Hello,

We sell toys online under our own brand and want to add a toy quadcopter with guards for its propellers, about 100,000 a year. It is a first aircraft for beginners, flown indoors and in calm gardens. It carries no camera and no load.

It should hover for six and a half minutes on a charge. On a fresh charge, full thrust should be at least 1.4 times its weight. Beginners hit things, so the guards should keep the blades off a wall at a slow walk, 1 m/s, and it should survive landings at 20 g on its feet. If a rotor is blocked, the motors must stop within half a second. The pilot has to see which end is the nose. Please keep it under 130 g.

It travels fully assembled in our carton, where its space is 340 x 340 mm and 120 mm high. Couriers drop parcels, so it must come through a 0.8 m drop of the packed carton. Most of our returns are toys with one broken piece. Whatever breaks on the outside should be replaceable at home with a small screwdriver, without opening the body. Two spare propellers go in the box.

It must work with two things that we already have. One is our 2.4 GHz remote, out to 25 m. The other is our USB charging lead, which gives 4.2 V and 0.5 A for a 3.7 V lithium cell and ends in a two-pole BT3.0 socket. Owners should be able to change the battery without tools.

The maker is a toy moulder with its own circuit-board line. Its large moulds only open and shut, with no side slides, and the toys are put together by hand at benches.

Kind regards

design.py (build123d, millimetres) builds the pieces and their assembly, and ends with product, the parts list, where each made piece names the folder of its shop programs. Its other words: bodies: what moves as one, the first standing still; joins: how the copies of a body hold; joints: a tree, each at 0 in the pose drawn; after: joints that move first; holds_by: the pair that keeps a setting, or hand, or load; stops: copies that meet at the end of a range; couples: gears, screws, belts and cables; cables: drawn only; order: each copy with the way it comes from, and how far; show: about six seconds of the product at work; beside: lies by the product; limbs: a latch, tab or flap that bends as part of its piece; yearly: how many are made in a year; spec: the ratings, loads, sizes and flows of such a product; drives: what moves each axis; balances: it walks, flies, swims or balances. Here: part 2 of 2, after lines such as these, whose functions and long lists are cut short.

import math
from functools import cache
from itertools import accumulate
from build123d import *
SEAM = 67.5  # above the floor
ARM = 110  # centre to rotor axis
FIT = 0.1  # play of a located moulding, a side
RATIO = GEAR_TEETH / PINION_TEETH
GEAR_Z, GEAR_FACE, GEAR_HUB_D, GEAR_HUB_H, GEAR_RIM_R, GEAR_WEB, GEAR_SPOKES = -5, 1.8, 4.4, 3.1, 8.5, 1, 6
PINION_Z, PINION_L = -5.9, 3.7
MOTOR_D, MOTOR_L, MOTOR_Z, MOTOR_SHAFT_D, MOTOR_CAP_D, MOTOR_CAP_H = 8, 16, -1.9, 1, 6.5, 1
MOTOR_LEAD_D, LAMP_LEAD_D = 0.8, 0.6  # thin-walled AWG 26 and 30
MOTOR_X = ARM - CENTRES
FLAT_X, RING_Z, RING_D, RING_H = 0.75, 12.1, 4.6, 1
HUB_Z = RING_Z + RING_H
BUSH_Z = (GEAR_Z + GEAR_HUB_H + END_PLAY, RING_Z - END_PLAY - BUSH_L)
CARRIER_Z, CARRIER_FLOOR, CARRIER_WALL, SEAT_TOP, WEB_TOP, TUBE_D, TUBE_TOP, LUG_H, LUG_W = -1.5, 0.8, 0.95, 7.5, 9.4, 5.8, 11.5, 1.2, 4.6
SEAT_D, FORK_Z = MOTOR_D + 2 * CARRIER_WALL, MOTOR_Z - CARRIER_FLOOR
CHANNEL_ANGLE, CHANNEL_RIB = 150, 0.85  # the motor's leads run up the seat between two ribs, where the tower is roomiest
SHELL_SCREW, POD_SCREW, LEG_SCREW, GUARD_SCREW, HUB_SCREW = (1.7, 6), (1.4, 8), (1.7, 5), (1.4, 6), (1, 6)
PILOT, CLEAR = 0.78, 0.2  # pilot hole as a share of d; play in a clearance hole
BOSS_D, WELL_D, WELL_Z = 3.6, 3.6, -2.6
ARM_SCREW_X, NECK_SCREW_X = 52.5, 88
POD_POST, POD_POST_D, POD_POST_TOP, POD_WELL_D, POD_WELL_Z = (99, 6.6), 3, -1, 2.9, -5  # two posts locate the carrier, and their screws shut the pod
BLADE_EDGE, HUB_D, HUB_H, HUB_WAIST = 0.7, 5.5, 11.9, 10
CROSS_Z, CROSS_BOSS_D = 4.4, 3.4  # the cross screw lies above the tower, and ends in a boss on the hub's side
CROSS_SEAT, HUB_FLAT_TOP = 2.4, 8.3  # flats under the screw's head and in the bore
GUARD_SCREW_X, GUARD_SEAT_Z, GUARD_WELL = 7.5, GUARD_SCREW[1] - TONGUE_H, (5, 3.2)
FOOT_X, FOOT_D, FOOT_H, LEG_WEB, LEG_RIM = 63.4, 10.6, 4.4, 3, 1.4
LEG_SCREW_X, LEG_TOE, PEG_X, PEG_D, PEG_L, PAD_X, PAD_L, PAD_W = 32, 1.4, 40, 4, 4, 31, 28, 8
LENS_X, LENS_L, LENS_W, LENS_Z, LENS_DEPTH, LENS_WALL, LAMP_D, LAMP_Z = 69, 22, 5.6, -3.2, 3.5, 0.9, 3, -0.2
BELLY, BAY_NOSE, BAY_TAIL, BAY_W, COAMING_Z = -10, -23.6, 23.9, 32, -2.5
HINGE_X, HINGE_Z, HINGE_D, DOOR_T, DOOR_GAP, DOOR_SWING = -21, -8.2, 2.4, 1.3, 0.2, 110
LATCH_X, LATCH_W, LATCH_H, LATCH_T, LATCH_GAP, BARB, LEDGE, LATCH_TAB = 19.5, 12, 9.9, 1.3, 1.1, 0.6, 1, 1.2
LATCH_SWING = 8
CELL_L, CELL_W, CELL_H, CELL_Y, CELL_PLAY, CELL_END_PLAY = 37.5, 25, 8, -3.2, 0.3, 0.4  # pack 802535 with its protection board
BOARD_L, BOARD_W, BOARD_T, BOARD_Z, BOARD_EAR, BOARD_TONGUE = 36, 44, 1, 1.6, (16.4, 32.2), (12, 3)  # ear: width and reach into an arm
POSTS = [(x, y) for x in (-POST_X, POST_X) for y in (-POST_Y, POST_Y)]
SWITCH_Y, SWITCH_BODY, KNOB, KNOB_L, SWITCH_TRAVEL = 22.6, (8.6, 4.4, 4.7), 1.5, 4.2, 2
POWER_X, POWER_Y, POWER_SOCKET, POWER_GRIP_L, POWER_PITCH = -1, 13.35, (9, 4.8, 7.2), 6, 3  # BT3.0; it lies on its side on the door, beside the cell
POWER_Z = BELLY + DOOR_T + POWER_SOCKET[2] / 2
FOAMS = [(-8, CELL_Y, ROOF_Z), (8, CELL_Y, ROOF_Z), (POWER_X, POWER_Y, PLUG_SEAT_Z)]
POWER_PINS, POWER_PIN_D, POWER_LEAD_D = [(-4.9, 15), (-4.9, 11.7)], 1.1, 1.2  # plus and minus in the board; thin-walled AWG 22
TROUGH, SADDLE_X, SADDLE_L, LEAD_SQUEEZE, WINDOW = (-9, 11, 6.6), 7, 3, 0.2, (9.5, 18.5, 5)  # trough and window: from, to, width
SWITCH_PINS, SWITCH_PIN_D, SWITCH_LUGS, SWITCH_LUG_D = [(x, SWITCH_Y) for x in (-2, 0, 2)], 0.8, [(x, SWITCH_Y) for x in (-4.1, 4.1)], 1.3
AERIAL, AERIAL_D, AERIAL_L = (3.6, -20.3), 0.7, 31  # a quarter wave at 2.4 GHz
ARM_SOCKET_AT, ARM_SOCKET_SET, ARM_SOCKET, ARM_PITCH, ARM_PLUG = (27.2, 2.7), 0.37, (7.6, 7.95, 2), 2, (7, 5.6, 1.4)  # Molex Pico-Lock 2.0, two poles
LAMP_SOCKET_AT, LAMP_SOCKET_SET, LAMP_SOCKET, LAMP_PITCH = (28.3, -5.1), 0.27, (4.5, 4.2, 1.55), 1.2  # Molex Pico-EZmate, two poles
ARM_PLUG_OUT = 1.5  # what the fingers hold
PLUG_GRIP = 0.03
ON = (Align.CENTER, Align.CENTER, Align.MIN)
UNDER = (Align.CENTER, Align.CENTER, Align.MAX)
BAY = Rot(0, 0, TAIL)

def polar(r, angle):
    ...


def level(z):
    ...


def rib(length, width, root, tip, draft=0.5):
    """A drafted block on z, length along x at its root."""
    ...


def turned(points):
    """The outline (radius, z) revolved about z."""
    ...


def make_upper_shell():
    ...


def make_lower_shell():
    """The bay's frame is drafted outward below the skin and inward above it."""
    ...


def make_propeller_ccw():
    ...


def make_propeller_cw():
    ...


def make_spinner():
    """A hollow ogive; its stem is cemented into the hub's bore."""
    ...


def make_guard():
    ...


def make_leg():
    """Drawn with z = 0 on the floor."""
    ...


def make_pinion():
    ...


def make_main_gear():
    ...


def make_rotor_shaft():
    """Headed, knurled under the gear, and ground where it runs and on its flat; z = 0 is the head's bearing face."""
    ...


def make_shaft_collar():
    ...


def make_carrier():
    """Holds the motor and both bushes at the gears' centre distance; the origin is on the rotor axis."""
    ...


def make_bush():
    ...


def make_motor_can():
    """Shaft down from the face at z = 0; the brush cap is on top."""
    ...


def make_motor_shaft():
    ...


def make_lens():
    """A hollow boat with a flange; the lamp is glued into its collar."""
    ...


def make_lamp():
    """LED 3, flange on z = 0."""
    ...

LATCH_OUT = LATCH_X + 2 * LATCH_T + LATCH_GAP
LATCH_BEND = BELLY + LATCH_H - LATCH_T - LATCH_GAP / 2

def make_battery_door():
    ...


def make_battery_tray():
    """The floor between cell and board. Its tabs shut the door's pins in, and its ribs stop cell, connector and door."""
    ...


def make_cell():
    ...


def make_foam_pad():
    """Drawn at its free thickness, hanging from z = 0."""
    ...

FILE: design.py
def board_outline():
    """Corner points; an ear with two sockets reaches into each arm, and the tongue carries the switch."""
    x, y, (width, out), (tongue, reach) = BOARD_L / 2, BOARD_W / 2, BOARD_EAR, BOARD_TONGUE
    step, end = width / math.sqrt(2), out / math.sqrt(2)
    ear = [(x, x - step), (end + step / 2, end - step / 2), (end - step / 2, end + step / 2), (y - step, y)]
    half = [(a, -b) for a, b in ear[::-1]] + ear + [(tongue / 2 + 1, y), (tongue / 2 - 1, y + reach)]
    return half + [(-a, b) for a, b in half[::-1]]


def make_flight_board():
    with BuildPart() as board:
        with BuildSketch():
            Polygon(*board_outline(), align=None)
            with Locations(POSTS):
                Circle((SHELL_SCREW[0] + CLEAR) / 2, mode=Mode.SUBTRACT)
            for places, d in ((POWER_PINS, POWER_PIN_D), (SWITCH_PINS, SWITCH_PIN_D), (SWITCH_LUGS, SWITCH_LUG_D), ([AERIAL], AERIAL_D)):
                with Locations(places):
                    Circle(d / 2, mode=Mode.SUBTRACT)
        extrude(amount=BOARD_T)
    return board.part


SLIDER = (3.4, 2.4, 2.6)
KNOB_Z = -SWITCH_BODY[2] / 2 - 0.1


def make_switch_body():
    """Side-lever slide switch, hanging from z = 0."""
    with BuildPart() as body:
        Box(*SWITCH_BODY, align=UNDER)
        for places, hole in ((SWITCH_PINS, SWITCH_PIN_D), (SWITCH_LUGS, SWITCH_LUG_D)):
            with Locations([(x, 0) for x, _ in places]):
                Cylinder((hole - 0.3) / 2, BOARD_T + 0.6, align=ON)
        with Locations((0, 0, KNOB_Z)):
            Box(SLIDER[0] + SWITCH_TRAVEL, SLIDER[1] + 0.1, SLIDER[2] + 0.1, mode=Mode.SUBTRACT)
            with Locations((0, SWITCH_BODY[1] / 2)):
                Box(KNOB + SWITCH_TRAVEL + 0.2, SWITCH_BODY[1], KNOB + 0.1, mode=Mode.SUBTRACT)
    return body.part


def make_switch_slider():
    with BuildPart() as slider:
        with Locations((0, 0, KNOB_Z)):
            Box(*SLIDER)
            Box(KNOB, SWITCH_BODY[1] / 2 + KNOB_L, KNOB, align=(Align.CENTER, Align.MIN, Align.CENTER))
    return slider.part


def power_nose(play):
    """The keyed part of the battery plug."""
    with BuildPart() as nose:
        with Locations((POWER_SOCKET[0] / 2 - 3, 0)):
            Box(6, 3.2 + play, 5.9 + play)
            with Locations((0, 1.8)):
                Box(6, 0.6 + play, 1.2 + play)
    return nose.part


def make_power_socket():
    with BuildPart() as socket:
        Box(*POWER_SOCKET)
        add(power_nose(0), mode=Mode.SUBTRACT)
    return socket.part


def make_power_plug():
    with BuildPart() as plug:
        with Locations(((POWER_SOCKET[0] + POWER_GRIP_L) / 2, 0)):
            Box(POWER_GRIP_L, 4.2, 6.9)
        add(power_nose(PLUG_GRIP))
    return plug.part


def make_arm_plug(grip=PLUG_GRIP):
    """The motor's plug, pushed into its socket from +x."""
    length, width, high = ARM_PLUG
    with BuildPart() as plug:
        with Locations(((ARM_SOCKET[0] - length) / 2 + ARM_PLUG_OUT, 0, ARM_SOCKET[2] / 2)):
            Box(length, width + grip, high)
            with Locations((0, width / 2, high / 4)):  # key
                Box(length, 1, high / 2)
    return plug.part


def make_arm_socket():
    with BuildPart() as socket:
        Box(*ARM_SOCKET, align=ON)
        add(make_arm_plug(0), mode=Mode.SUBTRACT)
    return socket.part


def make_lamp_plug(grip=PLUG_GRIP):
    """Pressed down into its socket; the leads leave toward +x."""
    length, width, high = LAMP_SOCKET
    with BuildPart() as plug:
        with BuildSketch(level(0.3)):
            with Locations((0.5, 0)):
                Rectangle(length - 0.2, width - 1.4 + grip)
            with Locations((-0.6, 0)):  # key
                Rectangle(1, width - 0.8)
        extrude(amount=high - 0.3)
    return plug.part


def make_lamp_socket():
    with BuildPart() as socket:
        Box(*LAMP_SOCKET, align=ON)
        add(make_lamp_plug(0), mode=Mode.SUBTRACT)
    return socket.part


@cache
def make_screw(d, length):
    """Pan-head screw for plastics; the head bears on z = 0."""
    head, high = round(1.9 * d, 1) / 2, 0.83 * d
    with BuildPart() as screw:
        add(turned([(0, -length), (0.09 * d, -length), (d / 2, 0.8 * d - length), (d / 2, 0), (head, 0), (head, 0.58 * high), (0.68 * head, high), (0, high)]))
        with PolarLocations(0, 2, angular_range=180):
            add(rib(d, 0.22 * d, high, 0.4 * high, 6), mode=Mode.SUBTRACT)
    return screw.part


def screw_name(size):
    return f"TAPPING {size[0]}x{size[1]}"


# ---------------------------------------------------------------- places

CRAFT = Pos(0, 0, SEAM)
BAY_PLACE = CRAFT * BAY
FLIP = Rot(180, 0, 0)
# Arms in the order +x, +y, -x, -y, with the blades' angle. Like hands lie diagonally opposite, as flight needs:
ROTORS = {"rear left": -2, "rear right": 2, "front right": -1, "front left": 2}
ARMS = [CRAFT * Rot(0, 0, 90 * k) for k in range(4)]
AXES = [arm * Pos(ARM, 0) for arm in ARMS]
TURNS = [axis * Rot(0, 0, angle + 180 * (k in (2, 3))) for k, (axis, angle) in enumerate(zip(AXES, ROTORS.values()))]
HUBS = [turn * Pos(0, 0, HUB_Z) for turn in TURNS]
MOTORS = [arm * Pos(MOTOR_X, 0, MOTOR_Z) for arm in ARMS]
LAMPS = [arm * Pos(LENS_X, 0, LAMP_Z) * FLIP * Rot(0, 0, 90) for arm in ARMS]
ARM_SOCKETS = [arm * Pos(*ARM_SOCKET_AT, BOARD_Z + BOARD_T) * Pos(ARM_SOCKET_SET, 0) for arm in ARMS]
LAMP_SOCKETS = [arm * Pos(*LAMP_SOCKET_AT, BOARD_Z + BOARD_T) * Pos(LAMP_SOCKET_SET, 0) for arm in ARMS]
POWER = BAY_PLACE * Pos(POWER_X, POWER_Y, POWER_Z) * Rot(0, 0, 180)
SWITCH = BAY_PLACE * Pos(0, SWITCH_Y, BOARD_Z)
SPARES = [Location((-144, -87, 0), 129), Location((-121, -128, 0), 107)]

if __name__ == "__main__":
    guard, leg, spinner, ccw, cw = make_guard(), make_leg(), make_spinner(), make_propeller_ccw(), make_propeller_cw()
    carrier, bush, gear, pinion, shaft = make_carrier(), make_bush(), make_main_gear(), make_pinion(), make_rotor_shaft()
    can, spindle, lens, lamp, socket, plug = make_motor_can(), make_motor_shaft(), make_lens(), make_lamp(), make_arm_socket(), make_arm_plug()
    foam, collar, lamp_socket, lamp_plug = make_foam_pad(), make_shaft_collar(), make_lamp_socket(), make_lamp_plug()
    assembly = Compound(children=[
        CRAFT * make_lower_shell(),  # Lower shell-1
        CRAFT * make_upper_shell(),  # Upper shell-1
        *[axis * guard for axis in AXES[:2]],  # Rear guard
        *[axis * guard for axis in AXES[2:]],  # Front guard
        *[arm * Pos(0, 0, -SEAM) * leg for arm in ARMS],  # Leg
        *[hub * ccw for hub in HUBS[::2] + SPARES[:1]],  # Propeller CCW
        *[hub * cw for hub in HUBS[1::2] + SPARES[1:]],  # Propeller CW
        *[hub * Pos(0, 0, HUB_H) * spinner for hub in HUBS + SPARES],  # Spinner
        *[turn * Pos(0, 0, GEAR_Z) * shaft for turn in TURNS],  # Rotor shaft
        *[turn * Pos(0, 0, RING_Z) * collar for turn in TURNS],  # Shaft collar
        *[axis * Pos(0, 0, GEAR_Z) * gear for axis in AXES],  # Main gear
        *[axis * carrier for axis in AXES],  # Carrier
        *[axis * Pos(0, 0, z) * bush for z in BUSH_Z for axis in AXES],  # Bush
        *[motor * can for motor in MOTORS],  # Motor can
        *[motor * spindle for motor in MOTORS],  # Motor shaft
        *[motor * Pos(0, 0, PINION_Z - MOTOR_Z) * Rot(0, 0, 180) * pinion for motor in MOTORS],  # Pinion
        *[arm * Pos(LENS_X, 0) * lens for arm in ARMS[:2]],  # Rear lens
        *[arm * Pos(LENS_X, 0) * lens for arm in ARMS[2:]],  # Front lens
        *[place * lamp for place in LAMPS],  # Lamp
        BAY_PLACE * make_battery_door(),  # Battery door-1
        BAY_PLACE * make_battery_tray(),  # Battery tray-1
        BAY_PLACE * Pos(0, CELL_Y, BELLY + DOOR_T) * make_cell(),  # Cell-1
        *[BAY_PLACE * Pos(*place) * foam for place in FOAMS],  # Foam pad
        BAY_PLACE * Pos(0, 0, BOARD_Z) * make_flight_board(),  # Flight board-1
        SWITCH * make_switch_body(),  # Switch body-1
        SWITCH * Pos(-SWITCH_TRAVEL / 2, 0) * make_switch_slider(),  # Switch slider-1
        POWER * make_power_socket(),  # Power socket-1
        POWER * make_power_plug(),  # Power plug-1
        *[place * socket for place in ARM_SOCKETS],  # Arm socket
        *[place * plug for place in ARM_SOCKETS],  # Arm plug
        *[place * lamp_socket for place in LAMP_SOCKETS],  # Lamp socket
        *[place * lamp_plug for place in LAMP_SOCKETS],  # Lamp plug
        *[arm * Pos(x, 0, WELL_Z) * FLIP * make_screw(*SHELL_SCREW) for x in (ARM_SCREW_X, NECK_SCREW_X) for arm in ARMS],  # Shell screw
        *[arm * Pos(POD_POST[0], side * POD_POST[1], POD_WELL_Z) * FLIP * make_screw(*POD_SCREW) for side in (-1, 1) for arm in ARMS],  # Pod screw
        *[BAY_PLACE * Pos(x, y, BOARD_Z + BOARD_T) * make_screw(*SHELL_SCREW) for x, y in POSTS],  # Board screw
        *[arm * Pos(LEG_SCREW_X, 0, BELLY - LEG_TOE) * FLIP * make_screw(*LEG_SCREW) for arm in ARMS],  # Leg screw
        *[axis * Pos(GUARD_SCREW_X, 0, GUARD_SEAT_Z) * make_screw(*GUARD_SCREW) for axis in AXES],  # Guard screw
        *[hub * Pos(CROSS_SEAT, 0, CROSS_Z) * Rot(0, 90, 0) * make_screw(*HUB_SCREW) for hub in HUBS],  # Hub screw
    ])


# ---------------------------------------------------------------- product

def spot(place, *point):
    return [round(v, 3) for v in (place * Pos(*point)).position]


def way(place, *direction):
    return [round(v, 4) for v in (place * Pos(*direction)).position - place.position]


def lead(place, d, colour, points, start, end, body="frame"):
    """A wire through points given at that place, with its direction at both ends."""
    through = [[body, spot(place, *p)] for p in points]
    through[0].append(way(place, *start))
    through[-1].append(way(place, *end))
    return {"d": d, "finish": f"{colour} plastic", "through": through}


def arc(radius, first, last, steps=6):
    return [polar(radius, first + (last - first) * k / steps) for k in range(steps + 1)]


def arm_leads(arm, colours):
    """The motor's pair passes the screw bosses on the +y side and climbs the carrier's channel; the lamp's pair keeps to the -y side."""
    top, bend = BOARD_Z + BOARD_T, 3.1 * MOTOR_LEAD_D
    channel, can, cap_z = (SEAT_D + MOTOR_LEAD_D) / 2, (MOTOR_D + MOTOR_LEAD_D) / 2 + 0.15, MOTOR_Z + MOTOR_L + MOTOR_LEAD_D / 2 + FIT / 2
    climb = [(channel + bend + dr, 1.2 + bend + dz) for dr, dz in arc(bend, 270, 180)] + [(channel - 0.05, SEAT_TOP - 0.5), (can + 0.25, 10)]
    climb += [(can - bend + dr, cap_z - bend + dz) for dr, dz in arc(bend, 0, 90)]
    for side, motor, lamp in zip((-1, 1), colours, ("yellow", "green")):
        pair = side * MOTOR_LEAD_D / 2
        plug = (ARM_SOCKET_AT[0] + ARM_SOCKET_SET + ARM_SOCKET[0] / 2 + ARM_PLUG_OUT, ARM_SOCKET_AT[1] + side * ARM_PITCH / 2, top + ARM_SOCKET[2] / 2)
        run = [(42, 3.1 + 1.7 * pair, 3)] + [(x, y + pair, z) for x, y, z in ((ARM_SCREW_X, 3.4, 1.8), (LENS_X, 3.4, 1), (80, 3.7, 1.1), (NECK_SCREW_X, 4.3, 1.2))]
        tower = [tuple((Pos(MOTOR_X, 0) * Rot(0, 0, CHANNEL_ANGLE) * Pos(r, -pair, z)).position) for r, z in climb]
        yield lead(arm, MOTOR_LEAD_D, motor, [plug, *run, *tower], (1, 0, 0), (*polar(-1, CHANNEL_ANGLE), 0))
        plug = (LAMP_SOCKET_AT[0] + LAMP_SOCKET_SET + LAMP_SOCKET[0] / 2 + 0.4, LAMP_SOCKET_AT[1] + side * LAMP_PITCH / 2, top + 0.95)
        run = [(x, y + side * spread, z) for x, y, spread, z in ((42, -4.2, 0.4, 3.2), (ARM_SCREW_X, -3.2, 0.35, 2.8), (61, -1.6, 0.8, 2.6), (LENS_X - 0.3, 0, 1.25, 2.6))]
        yield lead(arm, LAMP_LEAD_D, lamp, [plug, *run], (1, 0, 0), (1, 0, 0))


def cell_leads():
    """The board's leads lie in a loop behind the socket, which they let 25 mm out of the bay; the cell's run along its nose to the plug. Plus is the upper pole."""
    rear, mouth = POWER_X + POWER_SOCKET[0] / 2, POWER_X - POWER_SOCKET[0] / 2 - POWER_GRIP_L
    bend, nose = 3.1 * POWER_LEAD_D, -(CELL_L + POWER_LEAD_D) / 2
    clamped, floor = BOARD_Z - (POWER_LEAD_D - LEAD_SQUEEZE) / 2, BELLY + DOOR_T + POWER_LEAD_D / 2 + FIT
    for colour, (x, y), side, along in zip(("red", "black"), POWER_PINS, (1, -1), (-3.7, -5.1)):
        pole, lane = POWER_Z + side * POWER_PITCH / 2, POWER_Y + side * 0.8
        loop = [(WINDOW[1] + dx, lane, floor + bend + dz) for dx, dz in arc(bend, 90, -90, 8)]
        yield lead(BAY_PLACE, POWER_LEAD_D, colour, [(x, y, clamped), (0, y, clamped), (SADDLE_X, y, clamped), (WINDOW[0], y, clamped - 0.05), (14, lane, floor + 2 * bend + 0.7), *loop,
                                                     (11, lane, (floor + pole) / 2), (rear, POWER_Y, pole)], (1, 0, 0), (-1, 0, 0))
        turn = [(nose + bend + dx, POWER_Y - bend + dy, along + (pole - along) * k / 8) for k, (dx, dy) in enumerate(arc(bend, 180, 90))]
        yield lead(BAY_PLACE, POWER_LEAD_D, colour, [(nose, CELL_Y - 8.5, along), (nose, CELL_Y, along), (nose, 7, along), *turn, (mouth, POWER_Y, pole)], (0, 1, 0), (1, 0, 0))


def aerial():
    """Rises from the board and bends over it, inside the upper shell and clear of the motor leads."""
    (x, y), top, rise, bend = AERIAL, BOARD_Z + BOARD_T, 1, 4
    curve = [(x, y + bend + dy, top + rise + dz) for dy, dz in arc(bend, 180, 90)]
    end = y + bend + AERIAL_L - rise - math.pi * bend / 2
    return lead(BAY_PLACE, AERIAL_D, "grey", [(x, y, top), *curve, (x, (y + bend + end) / 2, top + rise + bend), (x, end, top + rise + bend)], UP, (0, 1, 0))


def put(*copies, way=(0, 0, 1), travel=30):
    return {"put": list(copies), "from": list(way), "travel": travel}


def each(name, count=4, first=1):
    return [f"{name}-{n}" for n in range(first, first + count)]


def moulded(folder, material, colour):
    return {"folder": folder, "material": material, "finish": f"{colour} plastic"}


def bought(name, material, finish, grams):
    return {"bought": name, "material": material, "finish": finish, "grams": grams}


UP, DOWN = (0, 0, 1), (0, 0, -1)
PROPELLERS = ["Propeller CCW-1", "Propeller CW-1", "Propeller CCW-2", "Propeller CW-2"]
LENSES = each("Rear lens", 2) + each("Front lens", 2)
GUARDS = each("Rear guard", 2) + each("Front guard", 2)
SPARE_PROPELLERS = ["Propeller CCW-3", "Propeller CW-3"]
SPARE_PAIRS = list(zip(each("Spinner", 2, 5), SPARE_PROPELLERS))
DRIVES = list(enumerate(ROTORS, 1))
MOTOR = "coreless brushed motor 816, 8 x 16, 3.7 V, 1.8 A, 1 mN m at 40000 rpm, 4.5 A stalled, with leads"
SLIDE_SWITCH = "slide switch SK12D07, 0.3 A, with detent"
RATED_RPM = 6600

product = {
    "name": "Toy quadcopter with propeller guards",
    "yearly": 100000,
    "balances": True,
    "pieces": {
        "Lower shell": moulded("lower_shell", "ABS", "white"),
        "Upper shell": moulded("upper_shell", "ABS", "white"),
        "Rear guard": moulded("guard", "PP", "white"),
        "Front guard": moulded("guard", "PP", "black"),
        "Leg": moulded("leg", "PP", "white"),
        "Propeller CCW": moulded("propeller_ccw", "ABS", "#f5141e"),
        "Propeller CW": moulded("propeller_cw", "ABS", "#f5141e"),
        "Spinner": moulded("spinner", "ABS", "white"),
        "Rotor shaft": {"folder": "rotor_shaft", "material": "stainless steel 304", "finish": "stainless steel"},
        "Shaft collar": moulded("shaft_collar", "acetal (POM)", "black"),
        "Main gear": moulded("main_gear", "acetal (POM)", "white"),
        "Pinion": moulded("pinion", "PA6", "#e8e0c8"),
        "Carrier": moulded("carrier", "PA6", "black"),
        "Rear lens": moulded("lens", "SAN", "#1f9e63"),
        "Front lens": moulded("lens", "SAN", "#e0453a"),
        "Battery door": moulded("battery_door", "ABS", "white"),
        "Battery tray": moulded("battery_tray", "ABS", "white"),
        "Flight board": {"folder": "flight_board", "material": "FR4", "finish": "#1d6b3a plastic"},
        "Bush": bought("sintered bronze bush 2 x 4 x 2.5, oiled", "bronze", "bronze", 0.16),
        "Motor can": bought(MOTOR, "steel", "nickel", 3.7),
        "Motor shaft": bought(MOTOR, "steel", "steel", 0.12),
        "Lamp": {"bought": "LED 3", "finish": "clear"},
        # The pack's protection board reads the thermistor itself, so two leads leave it
        "Cell": bought("lithium-polymer pack 802535, 37.5 x 25 x 8, 3.7 V 500 mAh 25C, 50C burst, with protection circuit and thermistor", "lithium polymer", "aluminium", 14),
        "Foam pad": bought("self-adhesive foam pad 7 x 4 x 1.3", "foam", "black rubber", 0.01),
        "Switch body": bought(SLIDE_SWITCH, "steel", "nickel", 0.35),
        "Switch slider": bought(SLIDE_SWITCH, "PA6", "black plastic", 0.05),
        "Power socket": bought("BT3.0 battery socket on leads, 2 poles, polarised, 15 A, 30 A burst", "PA6", "white plastic", 0.45),
        "Power plug": bought("BT3.0 battery plug, 2 poles, polarised, 15 A, 30 A burst", "PA6", "white plastic", 0.4),
        "Arm socket": bought("Molex Pico-Lock 2.0 header 205338-0002, 6.5 A", "PA6", "black plastic", 0.15),
        "Arm plug": bought("Molex Pico-Lock 2.0 plug 205341-0202, 6.5 A", "PA6", "black plastic", 0.1),
        "Lamp socket": bought("Molex Pico-EZmate header 78171-0002, 2 A", "PA6", "#e8e0c8 plastic", 0.04),
        "Lamp plug": bought("Molex Pico-EZmate plug 78172-0002, 2 A", "PA6", "black plastic", 0.03),
        **{name: {"bought": screw_name(size)} for name, size in (("Shell screw", SHELL_SCREW), ("Pod screw", POD_SCREW), ("Board screw", SHELL_SCREW),
                                                                 ("Leg screw", LEG_SCREW), ("Guard screw", GUARD_SCREW), ("Hub screw", HUB_SCREW))},
    },
    "bodies": {
        "frame": [],
        **{f"{name} rotor": [f"Rotor shaft-{n}", f"Shaft collar-{n}", f"Main gear-{n}", PROPELLERS[n - 1], f"Spinner-{n}", f"Hub screw-{n}"] for n, name in DRIVES},
        **{f"{name} armature": [f"Motor shaft-{n}", f"Pinion-{n}"] for n, name in DRIVES},
        "door": ["Battery door-1"],
        "slider": ["Switch slider-1"],
    },
    "joins": [
        *[join for n, _ in DRIVES for join in (
            [f"Pinion-{n}", f"Motor shaft-{n}", "press"], [f"Main gear-{n}", f"Rotor shaft-{n}", "press"], [f"Spinner-{n}", PROPELLERS[n - 1], "glue"],
            [f"Bush-{n}", f"Carrier-{n}", "press"], [f"Bush-{n + 4}", f"Carrier-{n}", "press"], [f"Motor can-{n}", f"Carrier-{n}", "press"],
            [LENSES[n - 1], "Lower shell-1", "glue"], [f"Lamp-{n}", LENSES[n - 1], "glue"],
            [f"Shaft collar-{n}", f"Rotor shaft-{n}", "press"], [f"Arm socket-{n}", "Flight board-1", "solder"], [f"Lamp socket-{n}", "Flight board-1", "solder"])],
        ["Switch body-1", "Flight board-1", "solder"], *[[pad, "Battery tray-1", "glue"] for pad in each("Foam pad", 3)], *[[*pair, "glue"] for pair in SPARE_PAIRS],
        # The plugs hold by their contacts and friction locks, and come out by hand
        ["Power plug-1", "Power socket-1", "press"], *[[f"{name} plug-{n}", f"{name} socket-{n}", "press"] for name in ("Arm", "Lamp") for n, _ in DRIVES],
    ],
    "joints": [
        *[{"name": f"{name} rotor", "type": "hinge", "on": "frame", "moves": f"{name} rotor", "at": spot(AXES[n - 1], 0, 0, 5), "axis": UP} for n, name in DRIVES],
        *[{"name": f"{name} motor", "type": "hinge", "on": "frame", "moves": f"{name} armature", "at": spot(MOTORS[n - 1], 0, 0, 5), "axis": UP} for n, name in DRIVES],
        {"name": "door", "type": "hinge", "on": "frame", "moves": "door", "at": spot(BAY_PLACE, HINGE_X, 0, HINGE_Z), "axis": way(BAY, 0, 1, 0), "range": [0, DOOR_SWING],
         "after": {"latch": LATCH_SWING}, "holds_by": ["Battery door-1", "Lower shell-1"]},
        {"name": "power switch", "type": "slide", "on": "frame", "moves": "slider", "at": spot(SWITCH, 0, 0, KNOB_Z), "axis": way(BAY, 1, 0, 0), "range": [0, SWITCH_TRAVEL],
         "holds_by": ["Switch slider-1", "Switch body-1"]},
    ],
    "limbs": [{"name": "latch", "of": "Battery door-1", "box": [[LATCH_OUT - LATCH_T - LATCH_GAP / 2, -LATCH_W / 2 - 0.3, BELLY - 2], [BAY_TAIL + 1, LATCH_W / 2 + 0.3, LATCH_BEND]],
               "at": spot(BAY_PLACE, LATCH_OUT - LATCH_T / 2, 0, LATCH_BEND), "axis": way(BAY, 0, 1, 0), "range": [0, LATCH_SWING]}],
    "stops": [{"joint": "door", "at": 0, "between": ["Battery door-1", "Battery tray-1"]}, {"joint": "door", "at": DOOR_SWING, "between": ["Battery door-1", "Lower shell-1"]},
              *[{"joint": "power switch", "at": at, "between": ["Switch slider-1", "Switch body-1"]} for at in (0, SWITCH_TRAVEL)]],
    "couples": [{"follows": f"{name} motor", "drive": f"{name} rotor", "ratio": -RATIO, "between": [f"Pinion-{n}", f"Main gear-{n}"]} for n, name in DRIVES],
    # 1 mN m at the motor's rated speed and 2.5 while it starts, times 6, less a sixth for the gears.
    # On a full cell the propellers hold the rotors to 5700 rpm and 0.45 N each, 1.6 times the weight; hover takes 4500 rpm and 4 A.
    "drives": [{"joint": f"{name} rotor", "by": [f"Motor can-{n}", f"Motor shaft-{n}"], "rated": 0.005, "peak": 0.012, "speed": 6 * RATED_RPM} for n, name in DRIVES],
    # Rails, running and at the peak of four motors starting together
    #   CELL  3.7 V, 7.6 A, 18 A peak   the pack (12.5 A, 25 A burst, above which its protection cuts) through the 30 A burst plug and AWG 22 leads to J5
    #   VBAT  3.7 V, 7.6 A, 18 A peak   CELL through Q5 and Q7 (15 A each); the slide switch SW1 works their gates, so off cuts motors, lamps and logic
    #   +2V8  2.8 V, 30 mA              regulator U4 from VBAT: controller U1, gyro and accelerometer U2 (I2C), receiver U3 (SPI)
    # Loads and inputs
    #   Motors 1 to 4  1.9 A, 4.5 A peak   low-side switches Q1 to Q4 (5 A) with 3 A flyback diodes; 6.5 A plugs J1 to J4, an AWG 26 pair along each arm
    #   Motor currents                     20 milliohm 0.5 W shunts R21 to R24, filtered, each on an input of the controller's converter
    #   Lamps 1 to 4   15 mA each          R9 to R12, blinked by Q6; plugs of their own, J7 to J10, and an AWG 30 pair
    #   Cell gauge                         divider R15 and R16, filtered, on the controller's converter
    #   Radio                              a quarter-wave wire on J6
    # The controller ramps the motors up from rest, so that the pack does not sag below the regulator.
    # There are no brakes or encoders. A blocked motor draws over twice what a running one does at the same pulse width (3 A against 1.2 A in hover):
    # when a shunt shows that for 0.3 s the controller stops all four, as it does two seconds after the radio is lost.
    # The pack is taken out and charged through its plug by the USB lead of the set (4.2 V, 0.5 A). That lead and the transmitter are units of their own and are left out.
    "cables": [*[wire for k, arm in enumerate(ARMS) for wire in arm_leads(arm, (("white", "black"), ("red", "blue"))[k % 2])], *cell_leads(), aerial()],
    "order": [
        *[step for n, _ in DRIVES for step in (
            {"group": f"motor {n}", "steps": [{"put": [f"Motor can-{n}", f"Motor shaft-{n}"]}, put(f"Pinion-{n}", way=DOWN, travel=8)]},
            {"group": f"shaft {n}", "steps": [{"put": [f"Rotor shaft-{n}"]}, put(f"Main gear-{n}")]},
            {"group": f"drive {n}", "steps": [{"put": [f"Carrier-{n}"]}, put(f"Bush-{n}", way=DOWN, travel=8), put(f"Bush-{n + 4}", travel=8),
                                              put(f"@motor {n}"), put(f"@shaft {n}", way=DOWN), put(f"Shaft collar-{n}", travel=12)]})],
        {"group": "board", "steps": [{"put": ["Flight board-1"]}, put(*each("Arm socket"), *each("Lamp socket"), travel=5), put("Switch body-1", "Switch slider-1", way=DOWN, travel=8)]},
        {"group": "connector", "steps": [{"put": ["Power socket-1"]}, put("Power plug-1", way=way(BAY, -1, 0, 0), travel=8)]},
        # The socket hangs on the board's leads, and goes through the tray's window as the board is laid on
        {"group": "deck", "steps": [{"put": ["Battery tray-1"]}, put(*each("Foam pad", 3), way=DOWN, travel=12), put("@board"), put("@connector", way=DOWN, travel=12)]},
        {"put": ["Lower shell-1"]}, put(*LENSES), put(*each("Lamp")), put("Battery door-1"),
        put("Cell-1"), put("@deck"), put(*each("Board screw")), put(*each("Lamp plug")),
        *[step for n, _ in DRIVES for step in (put(f"@drive {n}"), put(f"Arm plug-{n}", way=way(ARMS[n - 1], 1, 0, 0), travel=8))],
        put("Upper shell-1", travel=40), put(*each("Shell screw", 8), *each("Pod screw", 8), way=DOWN),
        *[put(GUARDS[n - 1], way=way(ARMS[n - 1], 1, 0, 0)) for n, _ in DRIVES], put(*each("Guard screw")),
        put(*each("Leg"), way=DOWN), put(*each("Leg screw"), way=DOWN, travel=20),
        put(*PROPELLERS), *[put(f"Hub screw-{n}", way=way(TURNS[n - 1], 1, 0, 0), travel=8) for n, _ in DRIVES], put(*each("Spinner")),
        put(*SPARE_PROPELLERS), put(*each("Spinner", 2, 5)),
    ],
    "show": [
        {"move": {"power switch": SWITCH_TRAVEL}, "seconds": 0.5}, {"light": True, "seconds": 0.5},
        *[{"move": {f"{name} rotor": turns * 360 * (1 if n % 2 else -1) for n, name in DRIVES}, "seconds": seconds, "steady": True} for turns, seconds in ((2, 1.5), (12, 3.5))],
    ],
    "beside": [copy for pair in SPARE_PAIRS for copy in pair],
    "spec": {"size": [None, 376, 99], "grams": 105, "volts": 3.7, "watts": 14, "run_hours": 0.11,
             "loads": [{"on": propeller, "newtons": 0.45, "way": UP, "at": spot(hub, 0, 0, HUB_WAIST)} for propeller, hub in zip(PROPELLERS, HUBS)]
             + [{"on": "Leg-1", "newtons": 5, "way": UP, "at": [FOOT_X, 0, 0]}]},  # a landing at 20 g with the planned 105 g; at 117 g it is 5.7 N
}
